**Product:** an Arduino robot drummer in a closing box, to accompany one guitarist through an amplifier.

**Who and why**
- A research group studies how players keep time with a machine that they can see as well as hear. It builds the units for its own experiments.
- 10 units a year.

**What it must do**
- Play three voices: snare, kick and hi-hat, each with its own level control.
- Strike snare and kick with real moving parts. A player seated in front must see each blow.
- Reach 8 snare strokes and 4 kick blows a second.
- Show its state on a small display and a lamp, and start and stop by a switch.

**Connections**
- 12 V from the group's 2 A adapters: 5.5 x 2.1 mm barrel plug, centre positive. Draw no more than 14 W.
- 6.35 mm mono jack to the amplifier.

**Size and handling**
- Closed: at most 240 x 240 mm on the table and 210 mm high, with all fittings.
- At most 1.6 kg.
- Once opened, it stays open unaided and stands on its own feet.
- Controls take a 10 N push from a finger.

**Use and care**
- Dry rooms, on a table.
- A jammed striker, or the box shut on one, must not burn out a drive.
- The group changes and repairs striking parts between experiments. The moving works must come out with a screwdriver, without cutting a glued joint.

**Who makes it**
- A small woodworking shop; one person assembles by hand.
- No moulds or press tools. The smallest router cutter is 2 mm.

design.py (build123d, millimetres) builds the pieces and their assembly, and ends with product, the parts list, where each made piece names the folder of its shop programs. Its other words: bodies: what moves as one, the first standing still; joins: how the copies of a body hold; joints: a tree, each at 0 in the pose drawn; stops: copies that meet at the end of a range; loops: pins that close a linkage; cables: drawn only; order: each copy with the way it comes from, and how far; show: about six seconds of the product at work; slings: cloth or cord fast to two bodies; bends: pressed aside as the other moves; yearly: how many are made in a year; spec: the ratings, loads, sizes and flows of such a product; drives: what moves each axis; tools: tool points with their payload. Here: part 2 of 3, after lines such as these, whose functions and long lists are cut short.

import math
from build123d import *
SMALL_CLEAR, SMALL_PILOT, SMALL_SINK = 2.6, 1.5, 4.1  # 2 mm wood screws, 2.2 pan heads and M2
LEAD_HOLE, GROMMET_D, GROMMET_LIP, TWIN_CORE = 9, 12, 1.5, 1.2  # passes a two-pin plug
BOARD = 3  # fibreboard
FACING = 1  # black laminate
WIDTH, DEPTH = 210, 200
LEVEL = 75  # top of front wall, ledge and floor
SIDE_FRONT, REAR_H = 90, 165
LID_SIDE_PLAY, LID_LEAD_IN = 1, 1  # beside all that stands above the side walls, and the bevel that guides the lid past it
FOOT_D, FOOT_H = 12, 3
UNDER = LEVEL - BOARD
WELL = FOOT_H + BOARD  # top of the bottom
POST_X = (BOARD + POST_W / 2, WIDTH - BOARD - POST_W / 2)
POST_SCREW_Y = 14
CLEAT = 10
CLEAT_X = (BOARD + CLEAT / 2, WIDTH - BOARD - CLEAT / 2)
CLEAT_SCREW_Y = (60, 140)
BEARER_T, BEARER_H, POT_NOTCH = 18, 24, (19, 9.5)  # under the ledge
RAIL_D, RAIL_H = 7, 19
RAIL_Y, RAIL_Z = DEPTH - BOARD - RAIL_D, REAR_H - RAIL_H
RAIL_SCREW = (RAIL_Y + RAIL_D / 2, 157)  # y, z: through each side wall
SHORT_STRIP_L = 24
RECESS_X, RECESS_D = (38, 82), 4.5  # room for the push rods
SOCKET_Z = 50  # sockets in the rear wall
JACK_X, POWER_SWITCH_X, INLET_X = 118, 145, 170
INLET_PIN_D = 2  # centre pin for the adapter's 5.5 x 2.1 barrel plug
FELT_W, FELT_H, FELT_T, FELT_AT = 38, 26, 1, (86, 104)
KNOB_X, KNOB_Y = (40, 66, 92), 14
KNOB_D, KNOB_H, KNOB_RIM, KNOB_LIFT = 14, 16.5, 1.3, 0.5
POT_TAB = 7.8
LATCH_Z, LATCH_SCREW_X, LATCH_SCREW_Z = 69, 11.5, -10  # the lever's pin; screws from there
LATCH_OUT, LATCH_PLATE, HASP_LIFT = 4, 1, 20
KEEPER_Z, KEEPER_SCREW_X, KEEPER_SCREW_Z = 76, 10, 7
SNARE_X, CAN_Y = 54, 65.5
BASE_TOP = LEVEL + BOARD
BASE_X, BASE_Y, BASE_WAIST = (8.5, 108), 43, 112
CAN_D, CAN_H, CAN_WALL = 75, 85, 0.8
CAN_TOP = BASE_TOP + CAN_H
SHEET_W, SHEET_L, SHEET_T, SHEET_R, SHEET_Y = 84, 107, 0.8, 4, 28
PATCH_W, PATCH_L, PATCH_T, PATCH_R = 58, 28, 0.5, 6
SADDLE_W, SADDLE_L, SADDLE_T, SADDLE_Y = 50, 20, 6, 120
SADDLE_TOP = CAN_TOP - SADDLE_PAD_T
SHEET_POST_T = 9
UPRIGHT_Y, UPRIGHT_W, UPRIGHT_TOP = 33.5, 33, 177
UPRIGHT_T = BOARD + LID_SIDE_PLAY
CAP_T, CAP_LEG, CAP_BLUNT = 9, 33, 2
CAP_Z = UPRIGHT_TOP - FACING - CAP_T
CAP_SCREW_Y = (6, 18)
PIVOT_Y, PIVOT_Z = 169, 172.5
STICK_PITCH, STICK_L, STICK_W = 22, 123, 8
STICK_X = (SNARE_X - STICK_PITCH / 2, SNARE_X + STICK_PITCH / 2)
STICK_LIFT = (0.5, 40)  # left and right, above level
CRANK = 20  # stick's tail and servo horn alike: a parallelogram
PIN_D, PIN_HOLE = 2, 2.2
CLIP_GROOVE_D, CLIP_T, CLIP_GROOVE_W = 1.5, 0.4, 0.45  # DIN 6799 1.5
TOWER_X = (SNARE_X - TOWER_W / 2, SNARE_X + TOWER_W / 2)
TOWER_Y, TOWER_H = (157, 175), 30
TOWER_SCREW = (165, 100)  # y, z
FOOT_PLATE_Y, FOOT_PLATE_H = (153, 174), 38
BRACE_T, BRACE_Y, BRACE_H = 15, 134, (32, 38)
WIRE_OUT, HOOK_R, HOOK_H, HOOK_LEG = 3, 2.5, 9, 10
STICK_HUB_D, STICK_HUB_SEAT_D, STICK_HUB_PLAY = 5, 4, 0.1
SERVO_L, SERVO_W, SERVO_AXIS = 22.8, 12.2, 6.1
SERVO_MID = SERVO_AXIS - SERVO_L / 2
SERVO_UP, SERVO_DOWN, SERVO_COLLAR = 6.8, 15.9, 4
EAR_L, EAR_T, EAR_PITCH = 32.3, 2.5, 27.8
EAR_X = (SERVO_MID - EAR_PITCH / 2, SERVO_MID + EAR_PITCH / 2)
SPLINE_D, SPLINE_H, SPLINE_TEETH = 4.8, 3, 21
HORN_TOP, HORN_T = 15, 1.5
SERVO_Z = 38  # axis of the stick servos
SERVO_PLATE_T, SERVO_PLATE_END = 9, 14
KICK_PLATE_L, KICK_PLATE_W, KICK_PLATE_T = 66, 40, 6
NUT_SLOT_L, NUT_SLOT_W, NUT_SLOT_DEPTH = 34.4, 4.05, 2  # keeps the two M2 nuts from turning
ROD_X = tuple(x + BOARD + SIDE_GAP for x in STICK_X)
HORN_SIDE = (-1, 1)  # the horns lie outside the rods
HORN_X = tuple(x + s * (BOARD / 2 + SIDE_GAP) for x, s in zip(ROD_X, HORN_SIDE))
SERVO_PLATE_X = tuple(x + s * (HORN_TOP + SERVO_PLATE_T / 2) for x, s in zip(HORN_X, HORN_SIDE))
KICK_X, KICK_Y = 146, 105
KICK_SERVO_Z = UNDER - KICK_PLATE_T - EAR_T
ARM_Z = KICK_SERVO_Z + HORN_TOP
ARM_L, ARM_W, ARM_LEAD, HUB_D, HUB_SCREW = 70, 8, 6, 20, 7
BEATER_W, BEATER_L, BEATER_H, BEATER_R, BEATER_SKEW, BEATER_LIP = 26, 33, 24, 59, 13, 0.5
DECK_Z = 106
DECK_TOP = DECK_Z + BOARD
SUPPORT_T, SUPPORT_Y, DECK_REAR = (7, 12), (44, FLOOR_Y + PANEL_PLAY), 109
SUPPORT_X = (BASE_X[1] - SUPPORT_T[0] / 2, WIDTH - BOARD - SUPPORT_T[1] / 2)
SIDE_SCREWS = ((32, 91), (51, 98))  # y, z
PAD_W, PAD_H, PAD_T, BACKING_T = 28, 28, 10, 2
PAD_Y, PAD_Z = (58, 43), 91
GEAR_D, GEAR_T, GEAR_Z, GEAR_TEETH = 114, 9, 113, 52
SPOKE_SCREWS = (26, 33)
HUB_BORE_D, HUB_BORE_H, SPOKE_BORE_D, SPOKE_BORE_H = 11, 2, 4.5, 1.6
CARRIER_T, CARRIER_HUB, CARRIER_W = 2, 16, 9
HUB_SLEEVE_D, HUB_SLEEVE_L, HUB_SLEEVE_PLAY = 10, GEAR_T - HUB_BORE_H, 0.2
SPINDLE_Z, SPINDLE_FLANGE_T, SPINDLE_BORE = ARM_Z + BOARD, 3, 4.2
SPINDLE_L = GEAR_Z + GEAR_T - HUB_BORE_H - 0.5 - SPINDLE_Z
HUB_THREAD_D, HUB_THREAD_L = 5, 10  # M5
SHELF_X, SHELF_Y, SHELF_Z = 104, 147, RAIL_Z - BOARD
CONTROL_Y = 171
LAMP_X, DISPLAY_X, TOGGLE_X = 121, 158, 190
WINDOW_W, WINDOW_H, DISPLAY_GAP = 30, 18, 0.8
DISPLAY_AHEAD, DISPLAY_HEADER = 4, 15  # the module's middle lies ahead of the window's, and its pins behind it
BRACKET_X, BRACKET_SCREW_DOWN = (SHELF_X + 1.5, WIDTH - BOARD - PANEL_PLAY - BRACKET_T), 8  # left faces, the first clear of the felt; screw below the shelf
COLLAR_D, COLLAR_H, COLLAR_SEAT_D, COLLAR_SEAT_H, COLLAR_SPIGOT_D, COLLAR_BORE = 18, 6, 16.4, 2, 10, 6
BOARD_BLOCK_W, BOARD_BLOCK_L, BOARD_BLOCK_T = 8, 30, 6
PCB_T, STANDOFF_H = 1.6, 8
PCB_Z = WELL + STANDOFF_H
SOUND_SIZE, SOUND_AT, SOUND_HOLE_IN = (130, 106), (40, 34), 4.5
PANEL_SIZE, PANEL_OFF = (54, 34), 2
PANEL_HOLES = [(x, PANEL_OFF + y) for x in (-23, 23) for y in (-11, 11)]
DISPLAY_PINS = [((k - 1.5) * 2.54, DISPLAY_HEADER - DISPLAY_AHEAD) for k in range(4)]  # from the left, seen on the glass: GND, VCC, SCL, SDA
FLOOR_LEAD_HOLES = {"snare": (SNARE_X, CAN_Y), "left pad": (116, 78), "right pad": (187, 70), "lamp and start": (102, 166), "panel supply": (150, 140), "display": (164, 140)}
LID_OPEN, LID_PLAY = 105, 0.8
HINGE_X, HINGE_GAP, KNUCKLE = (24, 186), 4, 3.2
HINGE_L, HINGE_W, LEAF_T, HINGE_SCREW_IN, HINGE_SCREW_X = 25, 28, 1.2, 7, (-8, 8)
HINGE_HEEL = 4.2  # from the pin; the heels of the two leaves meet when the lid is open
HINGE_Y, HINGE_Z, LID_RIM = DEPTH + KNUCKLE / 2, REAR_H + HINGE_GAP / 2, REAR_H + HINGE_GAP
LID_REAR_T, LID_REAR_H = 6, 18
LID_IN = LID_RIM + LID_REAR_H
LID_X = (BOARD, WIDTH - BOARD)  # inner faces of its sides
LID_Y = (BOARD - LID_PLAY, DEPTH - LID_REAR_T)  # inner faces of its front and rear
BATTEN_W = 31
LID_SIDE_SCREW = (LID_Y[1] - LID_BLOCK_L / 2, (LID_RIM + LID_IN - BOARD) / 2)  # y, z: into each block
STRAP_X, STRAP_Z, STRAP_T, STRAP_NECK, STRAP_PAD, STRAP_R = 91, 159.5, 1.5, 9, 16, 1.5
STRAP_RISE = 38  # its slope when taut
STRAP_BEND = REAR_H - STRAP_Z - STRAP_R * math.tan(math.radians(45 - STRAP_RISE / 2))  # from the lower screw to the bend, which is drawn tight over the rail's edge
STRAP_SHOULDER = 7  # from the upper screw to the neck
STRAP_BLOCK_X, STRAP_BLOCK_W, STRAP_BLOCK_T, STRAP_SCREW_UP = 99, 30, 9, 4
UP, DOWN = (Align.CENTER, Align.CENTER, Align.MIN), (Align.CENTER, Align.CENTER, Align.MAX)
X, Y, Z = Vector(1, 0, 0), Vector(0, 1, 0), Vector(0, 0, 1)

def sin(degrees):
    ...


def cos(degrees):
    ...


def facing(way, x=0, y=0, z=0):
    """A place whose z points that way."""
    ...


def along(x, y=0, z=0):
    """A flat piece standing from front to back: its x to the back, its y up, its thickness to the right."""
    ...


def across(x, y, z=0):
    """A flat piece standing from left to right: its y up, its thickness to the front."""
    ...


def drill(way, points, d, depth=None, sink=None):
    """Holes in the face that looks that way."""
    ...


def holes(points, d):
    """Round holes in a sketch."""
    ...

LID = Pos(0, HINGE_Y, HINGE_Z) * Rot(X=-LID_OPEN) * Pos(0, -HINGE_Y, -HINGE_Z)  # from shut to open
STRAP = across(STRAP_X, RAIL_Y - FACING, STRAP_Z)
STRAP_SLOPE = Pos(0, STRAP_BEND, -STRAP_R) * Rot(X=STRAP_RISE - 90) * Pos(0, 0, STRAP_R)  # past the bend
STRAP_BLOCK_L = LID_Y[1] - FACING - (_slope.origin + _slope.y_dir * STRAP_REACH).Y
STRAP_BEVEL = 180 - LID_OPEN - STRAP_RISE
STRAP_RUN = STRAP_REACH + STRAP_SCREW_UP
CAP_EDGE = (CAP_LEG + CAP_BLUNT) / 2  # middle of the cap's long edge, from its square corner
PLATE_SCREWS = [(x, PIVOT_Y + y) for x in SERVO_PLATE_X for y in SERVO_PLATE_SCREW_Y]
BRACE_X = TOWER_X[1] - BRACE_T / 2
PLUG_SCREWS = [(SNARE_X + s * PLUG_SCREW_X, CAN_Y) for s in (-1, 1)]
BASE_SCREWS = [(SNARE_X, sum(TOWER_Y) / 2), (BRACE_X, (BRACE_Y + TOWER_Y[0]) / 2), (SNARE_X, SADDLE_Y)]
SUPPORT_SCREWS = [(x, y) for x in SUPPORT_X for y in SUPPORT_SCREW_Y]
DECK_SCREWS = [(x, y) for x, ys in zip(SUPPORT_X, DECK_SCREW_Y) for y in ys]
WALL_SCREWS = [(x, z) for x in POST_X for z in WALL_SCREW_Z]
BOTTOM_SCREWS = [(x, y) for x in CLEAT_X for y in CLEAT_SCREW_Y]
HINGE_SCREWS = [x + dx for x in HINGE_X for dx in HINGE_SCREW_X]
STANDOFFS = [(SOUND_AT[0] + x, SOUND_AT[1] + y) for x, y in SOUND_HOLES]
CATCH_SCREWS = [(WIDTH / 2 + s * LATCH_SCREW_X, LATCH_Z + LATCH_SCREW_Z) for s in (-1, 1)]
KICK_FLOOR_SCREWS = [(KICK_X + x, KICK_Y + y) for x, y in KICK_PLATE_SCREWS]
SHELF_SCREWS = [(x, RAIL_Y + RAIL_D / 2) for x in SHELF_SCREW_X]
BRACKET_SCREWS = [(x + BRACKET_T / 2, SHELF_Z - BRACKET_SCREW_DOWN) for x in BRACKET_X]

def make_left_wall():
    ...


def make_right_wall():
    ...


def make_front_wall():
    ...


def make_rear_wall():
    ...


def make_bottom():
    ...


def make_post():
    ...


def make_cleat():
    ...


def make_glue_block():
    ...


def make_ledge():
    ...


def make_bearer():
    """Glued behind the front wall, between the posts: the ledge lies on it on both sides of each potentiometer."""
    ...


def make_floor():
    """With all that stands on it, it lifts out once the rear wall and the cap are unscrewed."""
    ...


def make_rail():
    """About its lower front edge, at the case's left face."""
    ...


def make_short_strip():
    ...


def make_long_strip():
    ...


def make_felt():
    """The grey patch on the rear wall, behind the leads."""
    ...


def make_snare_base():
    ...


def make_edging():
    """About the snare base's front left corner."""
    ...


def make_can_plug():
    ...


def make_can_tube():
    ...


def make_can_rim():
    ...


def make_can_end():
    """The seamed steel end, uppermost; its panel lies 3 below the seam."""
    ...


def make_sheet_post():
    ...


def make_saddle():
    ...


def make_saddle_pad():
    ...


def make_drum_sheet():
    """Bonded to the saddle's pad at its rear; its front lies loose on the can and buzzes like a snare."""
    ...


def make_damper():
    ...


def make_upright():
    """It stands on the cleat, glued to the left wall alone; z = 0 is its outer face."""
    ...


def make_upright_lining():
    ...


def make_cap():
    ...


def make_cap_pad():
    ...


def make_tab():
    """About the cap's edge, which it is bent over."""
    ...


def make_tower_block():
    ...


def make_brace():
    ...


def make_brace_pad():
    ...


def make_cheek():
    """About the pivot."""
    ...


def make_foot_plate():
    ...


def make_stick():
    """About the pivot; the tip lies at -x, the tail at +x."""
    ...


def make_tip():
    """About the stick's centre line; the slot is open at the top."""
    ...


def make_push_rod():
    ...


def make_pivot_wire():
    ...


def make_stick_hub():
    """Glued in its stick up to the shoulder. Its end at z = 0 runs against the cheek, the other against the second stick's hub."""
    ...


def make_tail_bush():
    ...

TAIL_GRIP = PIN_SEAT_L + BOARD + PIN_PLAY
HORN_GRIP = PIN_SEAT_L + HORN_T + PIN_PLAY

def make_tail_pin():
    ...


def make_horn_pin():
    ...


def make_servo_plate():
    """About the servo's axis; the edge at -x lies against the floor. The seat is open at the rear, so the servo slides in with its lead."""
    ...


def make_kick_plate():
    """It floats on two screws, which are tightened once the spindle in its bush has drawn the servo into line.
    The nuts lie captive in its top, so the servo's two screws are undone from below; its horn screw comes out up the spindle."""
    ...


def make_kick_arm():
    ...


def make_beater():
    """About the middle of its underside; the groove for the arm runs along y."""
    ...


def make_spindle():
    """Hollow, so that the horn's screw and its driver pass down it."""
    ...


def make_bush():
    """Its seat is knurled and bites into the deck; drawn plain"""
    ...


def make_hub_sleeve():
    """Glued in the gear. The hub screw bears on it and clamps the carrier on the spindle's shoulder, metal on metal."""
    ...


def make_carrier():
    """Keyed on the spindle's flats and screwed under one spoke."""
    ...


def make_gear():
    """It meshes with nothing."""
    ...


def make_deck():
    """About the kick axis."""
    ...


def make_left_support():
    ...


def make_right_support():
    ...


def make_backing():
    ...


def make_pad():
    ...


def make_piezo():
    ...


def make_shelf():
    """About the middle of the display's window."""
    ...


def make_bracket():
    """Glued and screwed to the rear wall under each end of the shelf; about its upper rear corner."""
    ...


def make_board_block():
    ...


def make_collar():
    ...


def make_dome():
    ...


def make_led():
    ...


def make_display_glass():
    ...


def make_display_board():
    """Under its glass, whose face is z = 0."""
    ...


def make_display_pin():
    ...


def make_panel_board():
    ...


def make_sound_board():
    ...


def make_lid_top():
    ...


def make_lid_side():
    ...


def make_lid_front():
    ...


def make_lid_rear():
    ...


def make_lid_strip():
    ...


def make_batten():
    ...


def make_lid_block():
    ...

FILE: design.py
def make_strap_block():
    """About the middle of the edge where its bevel begins."""
    run = STRAP_BLOCK_T * cos(STRAP_BEVEL) / sin(STRAP_BEVEL)
    with BuildPart() as block:
        with BuildSketch(Plane.YZ):
            Polygon((0, 0), (STRAP_BLOCK_L, 0), (STRAP_BLOCK_L, STRAP_BLOCK_T), (-run, STRAP_BLOCK_T), align=None)
        extrude(amount=STRAP_BLOCK_W / 2, both=True)
        drill(Vector(0, -sin(STRAP_BEVEL), -cos(STRAP_BEVEL)),
              [(STRAP_X - STRAP_BLOCK_X, -STRAP_SCREW_UP * cos(STRAP_BEVEL), STRAP_SCREW_UP * sin(STRAP_BEVEL))], SMALL_PILOT, 7.2)
    return block.part


def strap_end(shoulder):
    """One end of the strap about its screw, which fills the hole; the neck leaves at +y."""
    with BuildSketch(mode=Mode.PRIVATE) as end:
        half, neck = STRAP_PAD / 2, STRAP_NECK / 2
        Polygon((-half, -half), (half, -half), (half, 0.75 * shoulder), (neck, shoulder), (-neck, shoulder), (-half, 0.75 * shoulder), align=None)
        fillet(end.vertices().group_by(Axis.Y)[0], 3)
        holes([(0, 0)], PIN_HOLE)
    return end.sketch


def make_strap():
    """About the lower screw, taut. Polyester webbing, which hardly stretches"""
    with BuildPart() as strap:
        extrude(strap_end(STRAP_BEND), amount=STRAP_T, dir=Z)
        with BuildSketch(Plane.XZ.offset(-STRAP_BEND)):
            Rectangle(STRAP_NECK, STRAP_T, align=(Align.CENTER, Align.MIN))
        revolve(axis=Axis((0, STRAP_BEND, -STRAP_R), -X), revolution_arc=90 - STRAP_RISE)
        with BuildSketch(Plane(STRAP_SLOPE)):
            Rectangle(STRAP_NECK, STRAP_RUN - STRAP_SHOULDER, align=(Align.CENTER, Align.MIN))
            with Locations((0, STRAP_RUN)):
                add(strap_end(STRAP_SHOULDER), rotation=180)
        extrude(amount=STRAP_T)
    return strap.part


# ---------------------------------------------------------------- Bought units

def make_servo_case():
    """The ears' underside is z = 0, the output's axis is z."""
    with BuildPart() as case:
        with BuildSketch(Plane.XY.offset(-SERVO_DOWN)):
            with Locations((SERVO_MID, 0)):
                RectangleRounded(SERVO_L, SERVO_W, 0.8)
        extrude(amount=SERVO_DOWN + SERVO_UP)
        with BuildSketch():
            with Locations((SERVO_MID, 0)):
                RectangleRounded(EAR_L, SERVO_W, 1)
            holes([(x, 0) for x in EAR_X], PIN_HOLE)
        extrude(amount=EAR_T)
        with BuildSketch(Plane.XY.offset(SERVO_UP)):
            Circle(5.8)
            with Locations((-6.6, 0)):
                Circle(2.8)
        extrude(amount=SERVO_COLLAR)
        drill(Z, [(0, 0, SERVO_UP + SERVO_COLLAR)], SPLINE_D + 0.1, 4)
    return case.part


def spline(play=0):
    with BuildSketch(mode=Mode.PRIVATE) as teeth:
        Polygon(*[Vector(SPLINE_D / 2 + play - 0.25 * (k % 2), 0).rotate(Axis.Z, 180 * k / SPLINE_TEETH) for k in range(2 * SPLINE_TEETH)], align=None)
    return teeth.sketch


def make_servo_output():
    top = SERVO_UP + SERVO_COLLAR
    with BuildPart() as output:
        with Locations((0, 0, top + 0.4)):
            Cylinder(SPLINE_D / 2, 4.3, align=DOWN)
        extrude(Pos(Z=top + 0.4) * spline(), amount=SPLINE_H - 0.4, dir=Z)
        drill(Z, [(0, 0, top + SPLINE_H)], 2, 4)  # M2
    return output.part


def horn(reach, arms, hole):
    """On the servo's spline, in the servo's coordinates; the arms lie along y. Its outer holes are reamed to size at fitting"""
    low = SERVO_UP + SERVO_COLLAR + 0.5
    with BuildPart() as piece:
        with BuildSketch(Plane.XY.offset(HORN_TOP - HORN_T)):
            with PolarLocations(0, arms):
                Polygon((-3.3, 0), (3.3, 0), (2.6, reach), (-2.6, reach), align=None)
            with PolarLocations(reach, arms, 90):
                Circle(2.6)
                Circle(hole / 2, mode=Mode.SUBTRACT)
            if arms == 1:
                holes([(0, reach - 3.5 * k) for k in (1, 2, 3)], 1)
        extrude(amount=HORN_T)
        with Locations((0, 0, low)):
            Cylinder(3.6, HORN_TOP - low, align=UP)
        extrude(Pos(Z=low) * spline(0.02), amount=SPLINE_H - 0.5, dir=Z, mode=Mode.SUBTRACT)
        Hole(PIN_HOLE / 2)
    return piece.part


def make_long_horn():
    return horn(CRANK, 1, PIN_D)


def make_double_horn():
    return horn(HUB_SCREW, 2, PIN_HOLE)


def make_pot_body():
    """Seats on the panel's back at z = 0; the lugs point to -y."""
    with BuildPart() as body:
        Cylinder(8.25, 8.5, align=DOWN)
        fillet(body.edges().group_by(Axis.Z)[0], 0.8)
        with Locations((0, -6.25, -2.6)):
            Box(14, 12.5, 1.4)
        with Locations(*[(x, -8.75, -3.55) for x in (-5, 0, 5)]):
            Box(2.2, 17.5, 0.5)
        Cylinder(3.5, 7, align=UP)  # M7 x 0.75
        with Locations((POT_TAB, 0, 0.5)):
            Box(0.9, 2.4, 2)
        drill(Z, [(0, 0, 7)], 6.1, 8.5)
    return body.part


def make_pot_shaft():
    with BuildPart() as shaft:
        with Locations((0, 0, 15)):
            Cylinder(3, 16.4, align=DOWN)
            chamfer(shaft.edges().group_by(Axis.Z)[-1], 0.5)
            Box(1, 8, 7, align=DOWN, mode=Mode.SUBTRACT)  # split; its 18-tooth knurl is drawn plain
    return shaft.part


def make_knob():
    with BuildPart() as knob:
        Cylinder(KNOB_D / 2, KNOB_H - KNOB_RIM, align=UP)
        Cylinder(KNOB_D / 2 - KNOB_RIM, KNOB_H, align=UP)
        with Locations(facing(-Z)):
            CounterBoreHole(3, 6, 2, 12)
            Hole(3.8, 4)
        with Locations((0, -3.5, KNOB_H)):
            Box(0.6, 4, 0.6, mode=Mode.SUBTRACT)  # index mark
    return knob.part


def make_knob_rim():
    r = KNOB_D / 2
    with BuildPart() as rim:
        with BuildSketch(Plane.XZ):
            Polygon((r - KNOB_RIM, KNOB_H - KNOB_RIM), (r, KNOB_H - KNOB_RIM), (r, KNOB_H - 1), (r - 1, KNOB_H), (r - KNOB_RIM, KNOB_H), align=None)
        revolve(axis=Axis.Z)
    return rim.part


def make_toggle_body():
    """Seats on the panel's back at z = 0; the lever swings along x."""
    with BuildPart() as body:
        Box(13.2, 7.9, 9.7, align=DOWN)
        with Locations(*[(x, 0, -9.7) for x in (-4.7, 0, 4.7)]):
            Box(0.8, 2, 4.2, align=DOWN)
        Cylinder(3, 9, align=UP)  # M6 x 0.75
        chamfer(body.edges().group_by(Axis.Z)[-1], 0.4)
        drill(Z, [(0, 0, 9)], 4.4, 4.3)
    return body.part


TOGGLE_PIVOT, TOGGLE_TILT = 6.9, 12.5


def make_toggle_lever():
    with BuildPart() as lever:
        with Locations(Location((0, 0, TOGGLE_PIVOT), (0, -TOGGLE_TILT, 0))):
            Sphere(2.16)
            Cone(1, 1.45, 12, align=UP)
            with Locations((0, 0, 12)):
                Sphere(1.5)
    return lever.part


POWER_RIM, POWER_TRAVEL, POWER_L, POWER_LUG_X = 1.5, 2.5, 24, 4


def make_power_body():
    """Its flange seats on the panel's front at z = 0."""
    with BuildPart() as body:
        Cylinder(8, POWER_L, align=DOWN)  # M16 x 1
        Cylinder(9, POWER_RIM, align=UP)
        chamfer(body.edges().group_by(Axis.Z)[-1], 0.8)
        drill(Z, [(0, 0, POWER_RIM)], 12.1, 7)
        with Locations(*[(s * POWER_LUG_X, 0, -POWER_L) for s in (-1, 1)]):
            Box(0.5, 2.8, 6, align=DOWN)
    return body.part


def make_power_button():
    with BuildPart() as button:
        with Locations((0, 0, POWER_RIM)):
            Cylinder(6, 4, align=DOWN)
    return button.part


def make_grommet():
    """Pushed down through a panel that lies on z = 0 until its bead springs out; split, it closes on a twin lead."""
    with BuildPart() as grommet:
        Cylinder(LEAD_HOLE / 2, BOARD, align=UP)
        Cone(LEAD_HOLE / 2 - 0.5, LEAD_HOLE / 2 + 0.5, GROMMET_LIP, align=DOWN)
        with Locations((0, 0, BOARD)):
            Cylinder(GROMMET_D / 2, GROMMET_LIP, align=UP)
        Hole(TWIN_CORE)
    return grommet.part


def make_wire_clip():
    """Push-on washer; its rim seats at z = 0. Its teeth are drawn as a plain cone"""
    with BuildPart() as clip:
        with BuildSketch(Plane.XZ):
            Polygon((PIN_D / 2, 1.3), (PIN_D / 2, 1.1), (3.6, 0), (4.85, 0), (4.85, 0.2), (3.6, 0.2), align=None)
        revolve(axis=Axis.Z)
    return clip.part


def make_jack():
    """Seats on the panel's back at z = 0."""
    with BuildPart() as jack:
        Box(16, 19, 25, align=DOWN)
        chamfer(jack.edges().filter_by(Axis.Z), 1)
        Cylinder(4.75, 8, align=UP)
        drill(Z, [(0, 0, 8)], 6.45, 31)
        with Locations((0, 6, -25), (0, -6, -25)):
            Box(2, 0.5, 6, align=DOWN)
    return jack.part


def make_inlet():
    """Its flange seats on the panel's front at z = 0."""
    with BuildPart() as inlet:
        Cylinder(6, 14, align=DOWN)
        Cylinder(6.9, 2, align=UP)
        chamfer(inlet.edges().group_by(Axis.Z)[-1], 0.5)
        drill(Z, [(0, 0, 2)], 6.3, 10)
        with Locations((0, 0, -8)):
            Cylinder(INLET_PIN_D / 2, 9, align=UP)
        with Locations((0, 3, -14), (0, -3, -14)):
            Box(2.2, 0.4, 4.5, align=DOWN)
    return inlet.part


def hinge_leaf(knuckles):
    """A leaf of a stop hinge. Its back is z = 0, it lies at -y, and the pin runs along x."""
    pitch, reach, r, half = HINGE_L / 3, HINGE_W / 2, KNUCKLE / 2, (180 - LID_OPEN) / 2
    heel = (-HINGE_HEEL * cos(half), r + HINGE_HEEL * sin(half))
    with BuildPart() as leaf:
        with BuildSketch(Plane.YZ):
            Polygon((-reach, 0), (0, 0), (0, r), heel, (-HINGE_HEEL - 0.4, heel[1] - 1), (-HINGE_HEEL - 0.4, LEAF_T), (-reach, LEAF_T), align=None)
            with Locations((0, r)):
                Circle(r)
        extrude(amount=HINGE_L / 2, both=True)
        with Locations(*[(k * pitch, 0, r) for k in (-1, 0, 1) if k not in knuckles]):
            Cylinder(r + 0.2, pitch + 0.15 * (0 in knuckles), rotation=(0, 90, 0), mode=Mode.SUBTRACT)
        with Locations((0, 0, KNUCKLE / 2)):
            Cylinder(0.83 if 0 in knuckles else 0.8, HINGE_L, rotation=(0, 90, 0), mode=Mode.SUBTRACT if 0 in knuckles else Mode.ADD)
        drill(Z, [(x, -HINGE_SCREW_IN, LEAF_T) for x in HINGE_SCREW_X], 2.3, sink=4)
    return leaf.part


def make_fixed_leaf():
    return hinge_leaf((-1, 1))


def make_lid_leaf():
    return hinge_leaf((0,))


def make_latch_body():
    """On the wall at z = 0; the lever's pin lies along x at y = 0."""
    with BuildPart() as body:
        with BuildSketch():
            with Locations((0, -6)):
                RectangleRounded(33, 17, 2.5)
            with Locations((0, -9.5)):
                Circle(9.8)
            holes([(s * LATCH_SCREW_X, LATCH_SCREW_Z) for s in (-1, 1)], SMALL_CLEAR)
        extrude(amount=LATCH_PLATE)
        with BuildSketch() as shell:
            with Locations((0, -9.5)):
                Circle(9.2)
                Rectangle(18.4, 11.5, align=(Align.CENTER, Align.MIN))
        extrude(amount=LATCH_OUT + 2)
        fillet(body.edges().group_by(Axis.Z)[-1].filter_by(lambda e: e.center().Y < 0), 1.6)
        with Locations((0, -2, LATCH_PLATE)):
            Box(16.2, 6, 8, align=(Align.CENTER, Align.MIN, Align.MIN), mode=Mode.SUBTRACT)
        with Locations((0, 0, LATCH_OUT)):
            Cylinder(0.7, 17, rotation=(0, 90, 0))
        with Locations(*[(s * 12.5, 1.7, LATCH_PLATE) for s in (-1, 1)]):
            Cylinder(0.8, 6, rotation=(0, 90, 0))  # rolled top edges of the wings
    return body.part


def make_latch_lever():
    """About its pin, lying open along z; shut, its window goes over the keeper's nib."""
    with BuildPart() as lever:
        with BuildSketch(Plane.XZ):
            RectangleRounded(16, 10, 1.2, align=(Align.CENTER, Align.MIN))
            with Locations((0, 7)):
                Rectangle(11, 2.8, mode=Mode.SUBTRACT)
        extrude(amount=0.6, both=True)
        Cylinder(1.6, 16, rotation=(0, 90, 0))
        Cylinder(0.72, 16, rotation=(0, 90, 0), mode=Mode.SUBTRACT)
    return lever.part


def make_keeper():
    """On the lid at z = 0, about its nib."""
    with BuildPart() as keeper:
        with BuildSketch():
            with Locations((0, -0.7)):
                RectangleRounded(28, 12, 2, align=(Align.CENTER, Align.MIN))
            holes([(s * KEEPER_SCREW_X, KEEPER_SCREW_Z) for s in (-1, 1)], SMALL_CLEAR)
        extrude(amount=LATCH_PLATE)
        Box(10, 1.4, LATCH_OUT + 1, align=UP)
    return keeper.part


# ---------------------------------------------------------------- Standard parts

def cross_recess(top, width):
    with Locations((0, 0, top)):
        for turn in (0, 90):
            Box(width, width / 4.5, width * 0.8, rotation=(0, 0, turn), mode=Mode.SUBTRACT)


def pan_screw(d, length, head_d, head_h, point=0):
    tip = [(0.1 * d, -length), (d / 2, point - length)] if point else [(0.38 * d, -length), (d / 2, 0.12 * d - length)]
    with BuildPart() as screw:
        with BuildSketch(Plane.XZ):
            with BuildLine():
                Polyline((0.2 * head_d, head_h), (0, head_h), (0, -length), *tip, (d / 2, 0), (head_d / 2, 0), (head_d / 2, 0.45 * head_h))
                RadiusArc((head_d / 2, 0.45 * head_h), (0.2 * head_d, head_h), -0.45 * head_d)
            make_face()
        revolve(axis=Axis.Z)
        cross_recess(head_h, 0.55 * head_d)
    return screw.part


def wood_screw(d, length):
    with BuildPart() as screw:
        with BuildSketch(Plane.XZ):
            Polygon((0, 0), (0, -length), (0.1, -length), (d / 2, 1.2 * d - length), (d / 2, -d / 2), (d, 0), align=None)
        revolve(axis=Axis.Z)
        cross_recess(0, d)
    return screw.part


def make_hub_screw():
    with BuildPart() as screw:
        with BuildSketch(Plane.XZ):
            with BuildLine():
                Polyline((1.9, 2.75), (0, 2.75), (0, -8), (1.9, -8), (2.5, -7.4), (2.5, 0), (4.75, 0), (4.75, 0.4))
                RadiusArc((4.75, 0.4), (1.9, 2.75), -5.5)
            make_face()
        revolve(axis=Axis.Z)
        with BuildSketch(Plane.XY.offset(2.75)):
            RegularPolygon(1.5, 6, major_radius=False)
        extrude(amount=-2, mode=Mode.SUBTRACT)
    return screw.part


def nut(d, flats, height):
    with BuildPart() as piece:
        with BuildSketch():
            RegularPolygon(flats / 2, 6, major_radius=False, rotation=30)
            Circle(d / 2, mode=Mode.SUBTRACT)
        extrude(amount=height)
    return piece.part


def make_lock_nut():
    with BuildPart() as piece:
        add(nut(2, 4, 1.6))
        Cylinder(1.9, 2.2, align=UP)
        Hole(1)
    return piece.part


def washer(bore, outside, thickness):
    with BuildPart() as piece:
        Cylinder(outside / 2, thickness, align=UP)
        Hole(bore / 2)
    return piece.part


def make_e_clip():
    with BuildPart() as clip:
        with BuildSketch():
            Circle(2)
            Circle(CLIP_GROOVE_D / 2, mode=Mode.SUBTRACT)
            Rectangle(3, 1.28, align=(Align.MAX, Align.CENTER), mode=Mode.SUBTRACT)
        extrude(amount=CLIP_T)
    return clip.part


def make_foot():
    with BuildPart() as foot:
        Cone(FOOT_D / 2 - 1, FOOT_D / 2, FOOT_H, align=DOWN)
    return foot.part


# ---------------------------------------------------------------- Places

STICKS = [along(x - BOARD / 2, PIVOT_Y, PIVOT_Z) * Rot(Z=-lift) for x, lift in zip(STICK_X, STICK_LIFT)]
CRANK_YZ = [(PIVOT_Y + CRANK * cos(lift), -CRANK * sin(lift)) for lift in STICK_LIFT]  # the pins, z from their axis
STICK_SERVOS = [Plane((x + s * HORN_TOP, PIVOT_Y, SERVO_Z), x_dir=-Z, z_dir=-s * X).location for x, s in zip(HORN_X, HORN_SIDE)]
STICK_HORNS = [place * Rot(Z=s * lift + (180 if s > 0 else 0)) for place, s, lift in zip(STICK_SERVOS, HORN_SIDE, STICK_LIFT)]
KICK_SERVO = Pos(KICK_X, KICK_Y, KICK_SERVO_Z)
SERVOS, HORNS = [*STICK_SERVOS, KICK_SERVO], [*STICK_HORNS, KICK_SERVO]
TAIL_PINS = [Plane((x + BOARD / 2, y, PIVOT_Z + z), x_dir=Y, z_dir=-X).location for x, (y, z) in zip(ROD_X, CRANK_YZ)]
HORN_PINS = [Plane((x - s * BOARD / 2, y, SERVO_Z + z), x_dir=Y, z_dir=s * X).location for x, s, (y, z) in zip(ROD_X, HORN_SIDE, CRANK_YZ)]
ARM = Pos(KICK_X, KICK_Y, ARM_Z) * Rot(Z=-ARM_LEAD)
PADS = [Plane((x + s * t / 2, y, PAD_Z), x_dir=Y, z_dir=s * X).location for x, t, y, s in zip(SUPPORT_X, SUPPORT_T, PAD_Y, (1, -1))]
POTS = [Pos(x, KNOB_Y, UNDER) * Rot(Z=180) for x in KNOB_X]
KNOBS = [Pos(x, KNOB_Y, LEVEL + KNOB_LIFT) for x in KNOB_X]
START = Pos(TOGGLE_X, CONTROL_Y, SHELF_Z) * Rot(Z=-90)
POWER = Plane((POWER_SWITCH_X, DEPTH, SOCKET_Z), x_dir=X, z_dir=Y).location
JACK = Plane((JACK_X, DEPTH - BOARD, SOCKET_Z), x_dir=X, z_dir=Y).location
INLET = Plane((INLET_X, DEPTH, SOCKET_Z), x_dir=X, z_dir=Y).location
LATCH = across(WIDTH / 2, 0, LATCH_Z)
KEEPER = LID * across(WIDTH / 2, -LID_PLAY, KEEPER_Z)
KEEPER_HOLES = [KEEPER * Pos(s * KEEPER_SCREW_X, KEEPER_SCREW_Z) for s in (-1, 1)]
STRAP_HOLES = [STRAP, STRAP * STRAP_SLOPE * Pos(0, STRAP_RUN)]
PANEL = Pos(DISPLAY_X, CONTROL_Y, SHELF_Z - BOARD_BLOCK_T) * Rot(Y=180)
SOUND = Pos(*SOUND_AT, PCB_Z)
DISPLAY = Pos(DISPLAY_X, CONTROL_Y - DISPLAY_AHEAD, SHELF_Z - DISPLAY_GAP)
CAP = Pos(BOARD + UPRIGHT_T, UPRIGHT_Y, CAP_Z)
CAN = Pos(SNARE_X, CAN_Y, BASE_TOP)
LAMP = Pos(LAMP_X, CONTROL_Y, RAIL_Z)
BATTEN_X = (LID_X[0] + BATTEN_W / 2, LID_X[1] - BATTEN_W / 2)

if __name__ == "__main__":
    post, cleat, glue_block, cheek, stick, tip, push_rod = make_post(), make_cleat(), make_glue_block(), make_cheek(), make_stick(), make_tip(), make_push_rod()
    tail_pin, horn_pin, e_clip, servo_plate, long_horn = make_tail_pin(), make_horn_pin(), make_e_clip(), make_servo_plate(), make_long_horn()
    servo_case, servo_output, backing, pad, piezo = make_servo_case(), make_servo_output(), make_backing(), make_pad(), make_piezo()
    pot_body, pot_shaft, knob, knob_rim, grommet, lock_nut = make_pot_body(), make_pot_shaft(), make_knob(), make_knob_rim(), make_grommet(), make_lock_nut()
    lid_side, batten, lid_block, fixed_leaf, lid_leaf, board_block, foot = make_lid_side(), make_batten(), make_lid_block(), make_fixed_leaf(), make_lid_leaf(), make_board_block(), make_foot()
    case_screw, strap_screw, board_screw = (pan_screw(2.2, length, 4.2, 1.8, 1.8) for length in (13, 9.5, 6.5))
    short_screw, long_screw = wood_screw(3, 12), wood_screw(3, 16)
    small_screw = {length: wood_screw(2, length) for length in (6, 10, 16)}
    m2 = {length: pan_screw(2, length, 4, 1.6) for length in (4, 6, 8, 10, 16)}
    m2_nut, m3_screw, standoff, pot_nut = nut(2, 4, 1.6), pan_screw(3, 6, 5.6, 2.4), nut(3, 5.5, STANDOFF_H), nut(7, 10, 2)
    stick_hub, tail_bush, display_pin, wide_washer, bracket = make_stick_hub(), make_tail_bush(), make_display_pin(), washer(2.7, 8, 0.8), make_bracket()
    assembly = Compound(children=[
        along(0) * make_left_wall(),  # Left wall-1
        along(WIDTH - BOARD) * make_right_wall(),  # Right wall-1
        across(0, BOARD) * make_front_wall(),  # Front wall-1
        across(0, DEPTH) * make_rear_wall(),  # Rear wall-1
        Pos(Z=FOOT_H) * make_bottom(),  # Bottom-1
        *[Pos(x, y, WELL) * Rot(Z=turn) * post for y, turn in ((BOARD, 0), (DEPTH - BOARD, 180)) for x in POST_X],  # Post
        *[Pos(x, DEPTH / 2, z) * cleat for z in (WELL, UNDER - CLEAT) for x in CLEAT_X],  # Cleat
        *[Pos(x, y, FOOT_H) * foot for x in POST_X for y in (POST_SCREW_Y, DEPTH - POST_SCREW_Y)],  # Foot
        Pos(Z=UNDER) * make_ledge(),  # Ledge-1
        across(0, BOARD + BEARER_T) * make_bearer(),  # Ledge bearer-1
        Pos(Z=UNDER) * make_floor(),  # Floor-1
        Pos(0, RAIL_Y, RAIL_Z) * make_rail(),  # Rail-1
        across(BOARD + SHORT_STRIP_L / 2, RAIL_Y, RAIL_Z + RAIL_H / 2) * make_short_strip(),  # Short strip-1
        across(RECESS_X[1], RAIL_Y, RAIL_Z) * make_long_strip(),  # Long strip-1
        across(FELT_AT[0], DEPTH - BOARD, FELT_AT[1]) * make_felt(),  # Felt-1
        *[along(x, DEPTH - BOARD, SHELF_Z) * bracket for x in BRACKET_X],  # Shelf bracket
        *[facing(-Y, x, 0, z) * case_screw for x, z in WALL_SCREWS],  # Wall screw
        *[facing(Y, x, DEPTH, z) * case_screw for x, z in WALL_SCREWS],  # Wall screw
        *[facing(X, WIDTH, y, z) * case_screw for y, z in SIDE_SCREWS],  # Wall screw
        *[facing(Y, x, DEPTH, z) * case_screw for x, z in BRACKET_SCREWS],  # Bracket screw
        *[facing(way, x, *RAIL_SCREW) * case_screw for way, x in ((-X, 0), (X, WIDTH))],  # Rail screw
        *[facing(-Y, x, -LATCH_PLATE, z) * case_screw for x, z in CATCH_SCREWS],  # Catch screw
        *[Pos(x, y, LEVEL) * case_screw for y in (POST_SCREW_Y, DEPTH - POST_SCREW_Y) for x in POST_X],  # Post screw
        *[Pos(x, CLEAT_SCREW_Y[1], LEVEL) * short_screw for x in CLEAT_X],  # Cleat screw
        *[facing(-Z, x, y, FOOT_H) * short_screw for x, y in BOTTOM_SCREWS],  # Cleat screw
        LATCH * make_latch_body(),  # Latch body-1
        LATCH * Pos(Z=LATCH_OUT) * Rot(X=-HASP_LIFT) * make_latch_lever(),  # Latch lever-1
        KEEPER * make_keeper(),  # Keeper-1
        *[place * Pos(Z=LATCH_PLATE) * m2[6] for place in KEEPER_HOLES],  # Latch screw
        *[place * Pos(Z=-BOARD - 1.6) * m2_nut for place in KEEPER_HOLES],  # Latch nut
        *[place * pot_body for place in POTS],  # Potentiometer body
        *[place * pot_shaft for place in POTS],  # Potentiometer shaft
        *[place * Pos(Z=BOARD) * pot_nut for place in POTS],  # Potentiometer nut
        *[place * knob for place in KNOBS],  # Knob
        *[place * knob_rim for place in KNOBS],  # Knob rim
        JACK * make_jack(),  # Output jack-1
        JACK * Pos(Z=BOARD) * nut(9.5, 12.7, 2),  # Jack nut-1
        INLET * make_inlet(),  # Power socket-1
        INLET * Pos(Z=-BOARD - 2) * nut(12, 14, 2),  # Socket nut-1
        POWER * make_power_body(),  # Power switch body-1
        POWER * make_power_button(),  # Power switch button-1
        POWER * Pos(Z=-BOARD - 3) * nut(16, 19, 3),  # Power switch nut-1
        START * make_toggle_body(),  # Toggle switch body-1
        START * make_toggle_lever(),  # Toggle switch lever-1
        START * Pos(Z=BOARD) * nut(6, 8, 2),  # Toggle nut-1
        *[Pos(x, y, UNDER) * grommet for x, y in FLOOR_LEAD_HOLES.values()],  # Grommet
        Pos(Z=LEVEL) * make_snare_base(),  # Snare base-1
        Pos(BASE_X[0], BASE_Y, LEVEL) * make_edging(),  # Edging strip-1
        CAN * make_can_plug(),  # Can plug-1
        CAN * make_can_tube(),  # Can tube-1
        CAN * make_can_rim(),  # Can rim-1
        CAN * Pos(Z=CAN_H) * make_can_end(),  # Can end-1
        along(SNARE_X - SHEET_POST_T / 2, SADDLE_Y, BASE_TOP) * make_sheet_post(),  # Sheet post-1

        Pos(SNARE_X, SADDLE_Y, SADDLE_TOP - SADDLE_T) * make_saddle(),  # Saddle-1
        Pos(SNARE_X, SADDLE_Y, SADDLE_TOP) * long_screw,  # Saddle screw-1
        Pos(SNARE_X, SADDLE_Y, SADDLE_TOP) * make_saddle_pad(),  # Saddle pad-1
        Pos(SNARE_X, SHEET_Y + SHEET_L / 2, CAN_TOP) * make_drum_sheet(),  # Drum sheet-1
        Pos(SNARE_X, SHEET_Y + SHEET_L - PATCH_L / 2, CAN_TOP + SHEET_T) * make_damper(),  # Damper-1
        along(BOARD, UPRIGHT_Y, UNDER) * make_upright(),  # Upright-1
        along(BOARD + UPRIGHT_T, UPRIGHT_Y + UPRIGHT_W / 2, (UNDER + CAP_Z) / 2) * make_upright_lining(),  # Upright lining-1
        CAP * make_cap(),  # Cap-1
        CAP * Pos(Z=CAP_T) * make_cap_pad(),  # Cap pad-1
        CAP * Pos(CAP_EDGE, CAP_EDGE, CAP_T) * Rot(Z=45) * make_tab(),  # Tab-1
        *[facing(-X, BOARD + LID_SIDE_PLAY, UPRIGHT_Y + y, CAP_Z + CAP_T / 2) * short_screw for y in CAP_SCREW_Y],  # Cap screw
        *[facing(-Z, x, y, UNDER) * long_screw for x, y in BASE_SCREWS],  # Base screw
        *[facing(-Z, x, y, UNDER) * short_screw for x, y in PLUG_SCREWS],  # Floor screw
        *[Pos(x, y, LEVEL) * short_screw for x, y in PLATE_SCREWS],  # Floor screw
        *[facing(-Z, x, y, UNDER) * small_screw[16] for x, y in SUPPORT_SCREWS],  # Support screw
        Pos(SNARE_X, sum(TOWER_Y) / 2, BASE_TOP) * make_tower_block(),  # Tower block-1
        along(BRACE_X - BRACE_T / 2, BRACE_Y, BASE_TOP) * make_brace(),  # Brace-1
        across(BRACE_X, BRACE_Y, BASE_TOP + BRACE_H[0] / 2) * make_brace_pad(),  # Brace pad-1
        *[along(x, PIVOT_Y, PIVOT_Z) * cheek for x in (TOWER_X[0] - BOARD, TOWER_X[1])],  # Cheek
        along(TOWER_X[1] + BOARD, FOOT_PLATE_Y[0], BASE_TOP) * make_foot_plate(),  # Foot plate-1
        *[facing(way, x, *TOWER_SCREW) * case_screw for way, x in ((-X, TOWER_X[0] - BOARD), (X, TOWER_X[1] + 2 * BOARD))],  # Tower screw
        Pos(TOWER_X[0] - BOARD - WIRE_OUT, PIVOT_Y, PIVOT_Z) * make_pivot_wire(),  # Pivot wire-1
        facing(-X, TOWER_X[0] - BOARD, PIVOT_Y, PIVOT_Z) * make_wire_clip(),  # Wire clip-1
        *[facing(way, x + way.X * STICK_HUB_PLAY, PIVOT_Y, PIVOT_Z) * stick_hub for x, way in zip(TOWER_X, (X, -X))],  # Stick hub
        *[place * Pos(CRANK, 0) * tail_bush for place in STICKS],  # Tail bush
        *[place * stick for place in STICKS],  # Stick
        *[place * Plane((-STICK_L, 0, BOARD / 2), x_dir=-Z, z_dir=X).location * tip for place in STICKS],  # Stick tip
        *[along(x - BOARD / 2, y, SERVO_Z + z) * push_rod for x, (y, z) in zip(ROD_X, CRANK_YZ)],  # Push rod
        *[place * tail_pin for place in TAIL_PINS],  # Tail pin
        *[place * horn_pin for place in HORN_PINS],  # Horn pin
        *[place * Pos(Z=grip) * e_clip for places, grip in ((TAIL_PINS, TAIL_GRIP), (HORN_PINS, HORN_GRIP)) for place in places],  # E-clip
        *[Plane((x - SERVO_PLATE_T / 2, PIVOT_Y, SERVO_Z), x_dir=-Z, z_dir=X).location * servo_plate for x in SERVO_PLATE_X],  # Servo plate
        KICK_SERVO * Pos(Z=EAR_T) * make_kick_plate(),  # Kick plate-1
        *[Pos(x, y, LEVEL) * wide_washer for x, y in KICK_FLOOR_SCREWS],  # Plate washer
        *[Pos(x, y, LEVEL + 0.8) * strap_screw for x, y in KICK_FLOOR_SCREWS],  # Plate screw
        *[place * servo_case for place in SERVOS],  # Servo case
        *[place * servo_output for place in HORNS],  # Servo output
        *[place * long_horn for place in STICK_HORNS],  # Long horn
        KICK_SERVO * make_double_horn(),  # Double horn-1
        *[place * Pos(Z=HORN_TOP) * m2[4] for place in HORNS],  # Horn screw
        *[place * facing(-Z, x, 0, -SERVO_PLATE_T) * m2[16] for place in STICK_SERVOS for x in EAR_X],  # Servo screw
        *[KICK_SERVO * facing(-Z, x) * m2[10] for x in EAR_X],  # Kick screw
        *[place * Pos(x, 0, EAR_T) * lock_nut for place in STICK_SERVOS for x in EAR_X],  # Servo nut
        *[KICK_SERVO * Pos(x, 0, EAR_T + KICK_PLATE_T - NUT_SLOT_DEPTH) * Rot(Z=90) * lock_nut for x in EAR_X],  # Servo nut
        ARM * make_kick_arm(),  # Kick arm-1
        ARM * Pos(0, -BEATER_R, -BEATER_LIP) * make_beater(),  # Beater-1
        Pos(KICK_X, KICK_Y, SPINDLE_Z) * make_spindle(),  # Spindle-1
        *[facing(-Z, KICK_X, KICK_Y + s * HUB_SCREW, ARM_Z - HORN_T) * m2[8] for s in (-1, 1)],  # Arm screw
        along(SUPPORT_X[0] - SUPPORT_T[0] / 2, SUPPORT_Y[0], BASE_TOP) * make_left_support(),  # Left support-1
        along(SUPPORT_X[1] - SUPPORT_T[1] / 2, SUPPORT_Y[1], LEVEL) * make_right_support(),  # Right support-1
        *[place * backing for place in PADS],  # Backing
        *[place * Pos(Z=BACKING_T) * piezo for place in PADS],  # Piezo pickup
        facing(-Z, SNARE_X, CAN_Y, CAN_TOP - 3.3) * piezo,  # Piezo pickup-3
        *[place * Pos(Z=BACKING_T) * pad for place in PADS],  # Sponge pad
        Pos(KICK_X, KICK_Y, DECK_Z) * make_deck(),  # Deck-1
        Pos(KICK_X, KICK_Y, DECK_TOP) * make_bush(),  # Bush-1
        *[Pos(x, y, DECK_TOP) * case_screw for x, y in DECK_SCREWS],  # Deck screw
        Pos(KICK_X, KICK_Y, GEAR_Z - CARRIER_T) * make_carrier(),  # Carrier-1
        Pos(KICK_X, KICK_Y, GEAR_Z) * make_gear(),  # Gear-1
        Pos(KICK_X, KICK_Y, GEAR_Z) * make_hub_sleeve(),  # Hub sleeve-1
        Pos(KICK_X, KICK_Y, GEAR_Z + HUB_SLEEVE_L) * make_hub_screw(),  # Hub screw-1
        *[Pos(KICK_X, KICK_Y - r, GEAR_Z + GEAR_T - SPOKE_BORE_H) * m2[10] for r in SPOKE_SCREWS],  # Spoke screw
        Pos(DISPLAY_X, CONTROL_Y, SHELF_Z) * make_shelf(),  # Shelf-1
        *[facing(-Z, x, y, SHELF_Z) * case_screw for x, y in SHELF_SCREWS],  # Shelf screw
        LAMP * make_collar(),  # Lamp collar-1
        LAMP * Pos(Z=COLLAR_H - COLLAR_SEAT_H) * make_led(),  # Lamp LED-1
        LAMP * Pos(Z=COLLAR_H - COLLAR_SEAT_H) * make_dome(),  # Lamp dome-1
        DISPLAY * make_display_glass(),  # Display glass-1
        DISPLAY * make_display_board(),  # Display module-1
        *[DISPLAY * Pos(x, DISPLAY_HEADER) * display_pin for x, _ in DISPLAY_PINS],  # Display pin
        *[PANEL * Pos(x, PANEL_OFF, -BOARD_BLOCK_T) * board_block for x, _ in PANEL_HOLES[::2]],  # Board block
        PANEL * make_panel_board(),  # Panel board-1
        *[PANEL * Pos(x, y, PCB_T) * board_screw for x, y in PANEL_HOLES],  # Panel screw
        SOUND * make_sound_board(),  # Sound board-1
        *[Pos(x, y, WELL) * standoff for x, y in STANDOFFS],  # Standoff
        *[facing(-Z, x, y, FOOT_H) * m3_screw for x, y in STANDOFFS],  # Standoff screw
        *[Pos(x, y, PCB_Z + PCB_T) * m3_screw for x, y in STANDOFFS],  # Board screw
        LID * Pos(WIDTH / 2, (DEPTH - LID_PLAY) / 2, LID_IN) * make_lid_top(),  # Lid top-1
        *[LID * along(x) * lid_side for x in (LID_X[0] - BOARD, LID_X[1])],  # Lid side
        LID * across(WIDTH / 2, LID_Y[0], LEVEL) * make_lid_front(),  # Lid front-1
        LID * across(WIDTH / 2, DEPTH, LID_RIM) * make_lid_rear(),  # Lid rear-1
        LID * across(WIDTH / 2, LID_Y[1], LID_RIM + LID_REAR_H / 2) * make_lid_strip(),  # Lid strip-1
        *[LID * Pos(x, sum(LID_Y) / 2, LID_IN - BOARD) * batten for x in BATTEN_X],  # Batten
        *[LID * Pos(x, LID_SIDE_SCREW[0], LID_RIM) * Rot(Z=turn) * lid_block for x, turn in zip(BATTEN_X, (0, 180))],  # Lid block
        *[LID * facing(way, x, *LID_SIDE_SCREW) * case_screw for way, x in ((-X, 0), (X, WIDTH))],  # Lid side screw
        *[LID * Pos(x + s * CLEAT / 2, LID_Y[0] + CLEAT / 2, SIDE_FRONT + 2 * CLEAT) * glue_block for x, s in zip(LID_X, (1, -1))],  # Glue block
        LID * Pos(STRAP_BLOCK_X, LID_Y[1] - FACING - STRAP_BLOCK_L, LID_IN - STRAP_BLOCK_T) * make_strap_block(),  # Strap block-1
        STRAP * make_strap(),  # Strap-1
        *[place * Pos(Z=STRAP_T) * wide_washer for place in STRAP_HOLES],  # Strap washer
        *[place * Pos(Z=STRAP_T + 0.8) * strap_screw for place in STRAP_HOLES],  # Strap screw
        *[Plane((x, DEPTH, HINGE_Z), x_dir=-X, z_dir=Y).location * fixed_leaf for x in HINGE_X],  # Hinge fixed leaf
        *[LID * Plane((x, DEPTH, HINGE_Z), x_dir=X, z_dir=Y).location * lid_leaf for x in HINGE_X],  # Hinge lid leaf
        *[facing(Y, x, DEPTH + LEAF_T, HINGE_Z - HINGE_SCREW_IN) * small_screw[10] for x in HINGE_SCREWS],  # Hinge screw
        *[LID * facing(Y, x, DEPTH + LEAF_T, HINGE_Z + HINGE_SCREW_IN) * small_screw[6] for x in HINGE_SCREWS],  # Lid screw
    ])


def made(name, material, finish=None, **more):
    return {name: {"folder": name.lower().replace(" ", "_"), "material": material, "finish": finish or material, **more}}


def bought(names, what, **more):
    return {name: {"bought": what, **more} for name in names.split(", ")}


def thread(male, d, pitch, start, end, x=0, y=0):
    return {"male": male, "d": d, "pitch": pitch, "from": [x, y, start], "to": [x, y, end]}


def copies(name, *numbers):
    return [f"{name}-{k}" for k in numbers]


def span(name, first, last):
    return copies(name, *range(first, last + 1))


def put(names, way=None, travel=30):
    step = {"put": [names] if isinstance(names, str) else names}
    return {**step, "from": list(way), "travel": travel} if way else step


def group(name, *steps):
    return {"group": name, "steps": list(steps)}


def joined(how, one, *others):
    return [[one, other, how] for other in others]


BLACK, SERVO, CAN_NAME = "matt black plastic", "hobby servo micro 13 g, metal gears, 0.18 N m, 4.8 to 6 V, potentiometer feedback", "snack can 75 x 85, wound paper tube with a steel end"
POT, TOGGLE = "rotary potentiometer 16 mm, 10k log, splined shaft 15, M7", "miniature toggle switch, M6 bush, single pole, 3 A"
PUSH = "latching push switch 16 mm, flush button, single pole, 3 A"
KNOB, HINGE, CATCH, OLED = "control knob 14 x 17 for 6 mm knurled shaft, black with bright rim", f"small solid brass stop hinge, 25 long, 28 open, stops at {LID_OPEN} degrees", "case catch 35 x 23 with friction hasp, nickel-plated", "OLED display module 1.3 inch, I2C, 5 V 0.1 W"

PIECES = {}
for _name in ("Left wall", "Right wall", "Front wall", "Rear wall", "Bottom", "Ledge", "Edging strip", "Can plug", "Saddle", "Foot plate", "Gear", "Deck", "Shelf",
              "Lid top", "Lid side", "Lid front", "Lid block"):
    PIECES |= made(_name, "MDF")
for _name in ("Sheet post", "Upright", "Cap", "Cheek", "Brace", "Stick", "Push rod", "Servo plate", "Kick plate", "Kick arm", "Left support", "Right support", "Board block", "Lid rear",
              "Ledge bearer", "Shelf bracket"):
    PIECES |= made(_name, "plywood")
for _name in ("Post", "Cleat", "Glue block", "Rail", "Tower block", "Batten", "Strap block"):
    PIECES |= made(_name, "pine")
for _name in ("Floor", "Snare base"):
    PIECES |= made(_name, "MDF", "matt black paint")
for _name in ("Short strip", "Long strip", "Lid strip"):
    PIECES |= made(_name, "phenolic laminate", BLACK)
for _name in ("Damper", "Upright lining", "Cap pad", "Brace pad", "Stick tip", "Backing"):
    PIECES |= made(_name, "rubber", "black rubber")
PIECES |= {
    **made("Felt", "felt", "grey felt"), **made("Strap", "fabric", "matt black"),
    **made("Saddle pad", "foam", "black foam"), **made("Sponge pad", "foam", "#c9b64a foam"), **made("Beater", "foam", "#5b9bd5 foam"),
    **made("Drum sheet", "aluminium 5052-H32", "aluminium"), **made("Tab", "stainless steel 304"),
    **made("Pivot wire", "stainless steel 304"), **made("Tail pin", "stainless steel 303"), **made("Horn pin", "stainless steel 303"),
    **made("Stick hub", "brass C360", "brass"), **made("Tail bush", "brass C360", "brass"),
    **made("Hub sleeve", "aluminium 6061-T6", "aluminium"), **made("Bush", "acetal (POM)", "white plastic"),
    **made("Spindle", "aluminium 6061-T6", "aluminium", threads=[thread(False, HUB_THREAD_D, 0.8, SPINDLE_L, SPINDLE_L - HUB_THREAD_L), *[thread(False, 2, 0.4, 0, SPINDLE_FLANGE_T, y=s * HUB_SCREW) for s in (-1, 1)]]),
    **made("Carrier", "aluminium 5052-H32", "aluminium", threads=[thread(False, 2, 0.4, 0, CARRIER_T, y=-r) for r in SPOKE_SCREWS]),
    **made("Lamp collar", "aluminium 6061-T6", "aluminium"),
    **made("Sound board", "FR4", "green"), **made("Panel board", "FR4", "black"),
    **bought("Servo case", SERVO, material="pa6, glass-filled", finish="#2040b0 plastic", grams=12.3),  # motor, gears and potentiometer undrawn
    **bought("Servo output", SERVO, material="brass", finish="brass", grams=0.7, threads=[thread(False, 2, 0.4, SERVO_UP + SERVO_COLLAR + SPLINE_H, SERVO_UP + SERVO_COLLAR - 1)]),
    **bought("Long horn", "single-arm horn 20 mm for a 21-tooth micro spline", material="pa6", finish="white plastic", grams=0.4),
    **bought("Double horn", "double-arm horn 14 mm for a 21-tooth micro spline", material="pa6", finish="white plastic", grams=0.3),
    **bought("Piezo pickup", "piezo disc 20 mm, contact pickup with leads", material="brass", finish="brass", grams=0.8),
    **bought("Can tube", CAN_NAME, material="card", finish="matt black paint", grams=12),  # emptied and painted by the maker
    **bought("Can rim, Can end", CAN_NAME, material="tinplate", finish="aluminium", grams=6),
    **bought("Potentiometer body", POT, material="zinc steel", finish="zinc steel", grams=6.5, threads=[thread(True, 7, 0.75, 1, 7)]),
    **bought("Potentiometer shaft", POT, material="aluminium", finish="aluminium", grams=1.6),
    **bought("Potentiometer nut", "potentiometer nut M7x0.75", material="brass", finish="nickel", grams=0.8, threads=[thread(False, 7, 0.75, 0, 2)]),
    **bought("Knob", KNOB, material="abs", finish="black plastic", grams=2.5),
    **bought("Knob rim", KNOB, material="aluminium", finish="aluminium", grams=0.1),
    **bought("Toggle switch body", TOGGLE, material="brass", finish="nickel", grams=3.2, threads=[thread(True, 6, 0.75, 0.5, 9)]),
    **bought("Toggle switch lever", TOGGLE, material="brass", finish="chrome", grams=0.9),
    **bought("Toggle nut", "switch nut M6x0.75", material="brass", finish="nickel", grams=0.5, threads=[thread(False, 6, 0.75, 0, 2)]),
    **bought("Power switch body", PUSH, material="brass", finish="nickel", grams=10, threads=[thread(True, 16, 1, -12, 0)]),
    **bought("Power switch button", PUSH, material="brass", finish="nickel", grams=2),
    **bought("Power switch nut", "switch nut M16x1", material="brass", finish="nickel", grams=2.8, threads=[thread(False, 16, 1, 0, 3)]),
    **bought("Grommet", "split push-in rubber grommet for a 9 hole in 3 mm panel, bore 2.4", material="rubber", finish="black rubber", grams=0.6),
    **bought("Wire clip", "push-on retaining clip for a 2 mm shaft, 9.7 across", material="spring steel", finish="blackened steel", grams=0.1),
    **bought("Output jack", "audio jack socket 6.35 mm, mono, panel", material="pa6, glass-filled", finish="black plastic", grams=7, threads=[thread(True, 9.5, 0.794, 0, 8)]),
    **bought("Jack nut", "thin panel nut 3/8-32, hexagon 12.7, 2 thick, brass", material="brass", finish="nickel", grams=1.2, threads=[thread(False, 9.5, 0.794, 0, 2)]),
    **bought("Power socket", "DC power inlet socket for a 5.5 x 2.1 barrel plug, M12 neck, 12 V 5 A", material="pa6, glass-filled", finish="black plastic", grams=2.6, threads=[thread(True, 12, 1, -14, 0)]),
    **bought("Socket nut", "socket nut M12x1", material="brass", finish="nickel", grams=1, threads=[thread(False, 12, 1, 0, 2)]),
    **bought("Lamp LED", "LED 8 mm, amber, 2 V 20 mA", material="epoxy", finish="#ffa010 plastic", grams=0.7),
    **bought("Lamp dome", "glass dome 20 x 30", material="glass", finish="clear", grams=3.5),
    **bought("Display glass", OLED, material="glass", finish="#141c34 plastic", grams=3),
    **bought("Display module", OLED, material="FR4", finish="#1c3c8c plastic", grams=3.5),
    **bought("Display pin", OLED, material="brass", finish="nickel", grams=0.03),
    **bought("Standoff", "hexagon standoff M3 x 8, female-female, 5.5 across flats, brass", material="brass", finish="brass", grams=1.4, threads=[thread(False, 3, 0.5, 0, STANDOFF_H)]),
    **bought("Hinge fixed leaf", HINGE, material="brass", finish="brass", grams=6), **bought("Hinge lid leaf", HINGE, material="brass", finish="brass", grams=5),
    **bought("Latch body", CATCH, material="steel", finish="chrome", grams=9), **bought("Latch lever", CATCH, material="steel", finish="nickel", grams=2),
    **bought("Keeper", "keeper for case catch, 28 x 12, nickel-plated", material="steel", finish="chrome", grams=3),
    **bought("Wall screw, Post screw, Rail screw, Catch screw, Tower screw, Deck screw, Shelf screw, Bracket screw, Lid side screw", "TAPPING 2.2x13"), **bought("Panel screw", "TAPPING 2.2x6.5"),
    **bought("Strap screw, Plate screw", "TAPPING 2.2x9.5"), **bought("Support screw", "WOOD 2x16"), **bought("Lid screw", "WOOD 2x6"),
    **bought("Cleat screw, Cap screw, Floor screw", "WOOD 3x12", finish="blackened steel"), **bought("Base screw, Saddle screw", "WOOD 3x16"), **bought("Hinge screw", "WOOD 2x10"),
    **bought("Horn screw", "ISO7045 M2x4"), **bought("Latch screw", "ISO7045 M2x6"), **bought("Arm screw", "ISO7045 M2x8"), **bought("Spoke screw, Kick screw", "ISO7045 M2x10"),
    **bought("Servo screw", "ISO7045 M2x16"), **bought("Standoff screw, Board screw", "ISO7045 M3x6"), **bought("Hub screw", "ISO7380 M5x8", finish="zinc steel"),
    **bought("Latch nut", "ISO4032 M2"), **bought("Servo nut", "ISO10511 M2"), **bought("Strap washer, Plate washer", "wide washer 2.7 x 8 x 0.8", material="steel", finish="zinc steel", grams=0.3),
    **bought("E-clip", "DIN6799 1.5"), **bought("Foot", "FOOT 12x3"),
}

SIDES = ("left", "right")
BODIES = {
    "case": ["Floor-1"],
    "lid": ["Lid top-1", *span("Lid side", 1, 2), "Lid front-1", "Lid rear-1", "Lid strip-1", *span("Batten", 1, 2), *span("Lid block", 1, 2), *span("Glue block", 1, 2), "Strap block-1",
            *span("Lid side screw", 1, 2), "Keeper-1", *span("Latch screw", 1, 2), *span("Latch nut", 1, 2), *span("Hinge lid leaf", 1, 2), *span("Lid screw", 1, 4), "Strap washer-2", "Strap screw-2"],
    "kick arm": ["Servo output-3", "Double horn-1", "Horn screw-3", "Kick arm-1", "Beater-1", "Spindle-1", *span("Arm screw", 1, 2), "Carrier-1", "Gear-1", "Hub sleeve-1", "Hub screw-1", *span("Spoke screw", 1, 2)],
    "hasp": ["Latch lever-1"], "start lever": ["Toggle switch lever-1"], "power button": ["Power switch button-1"],
}
JOINTS, LOOPS = [], []
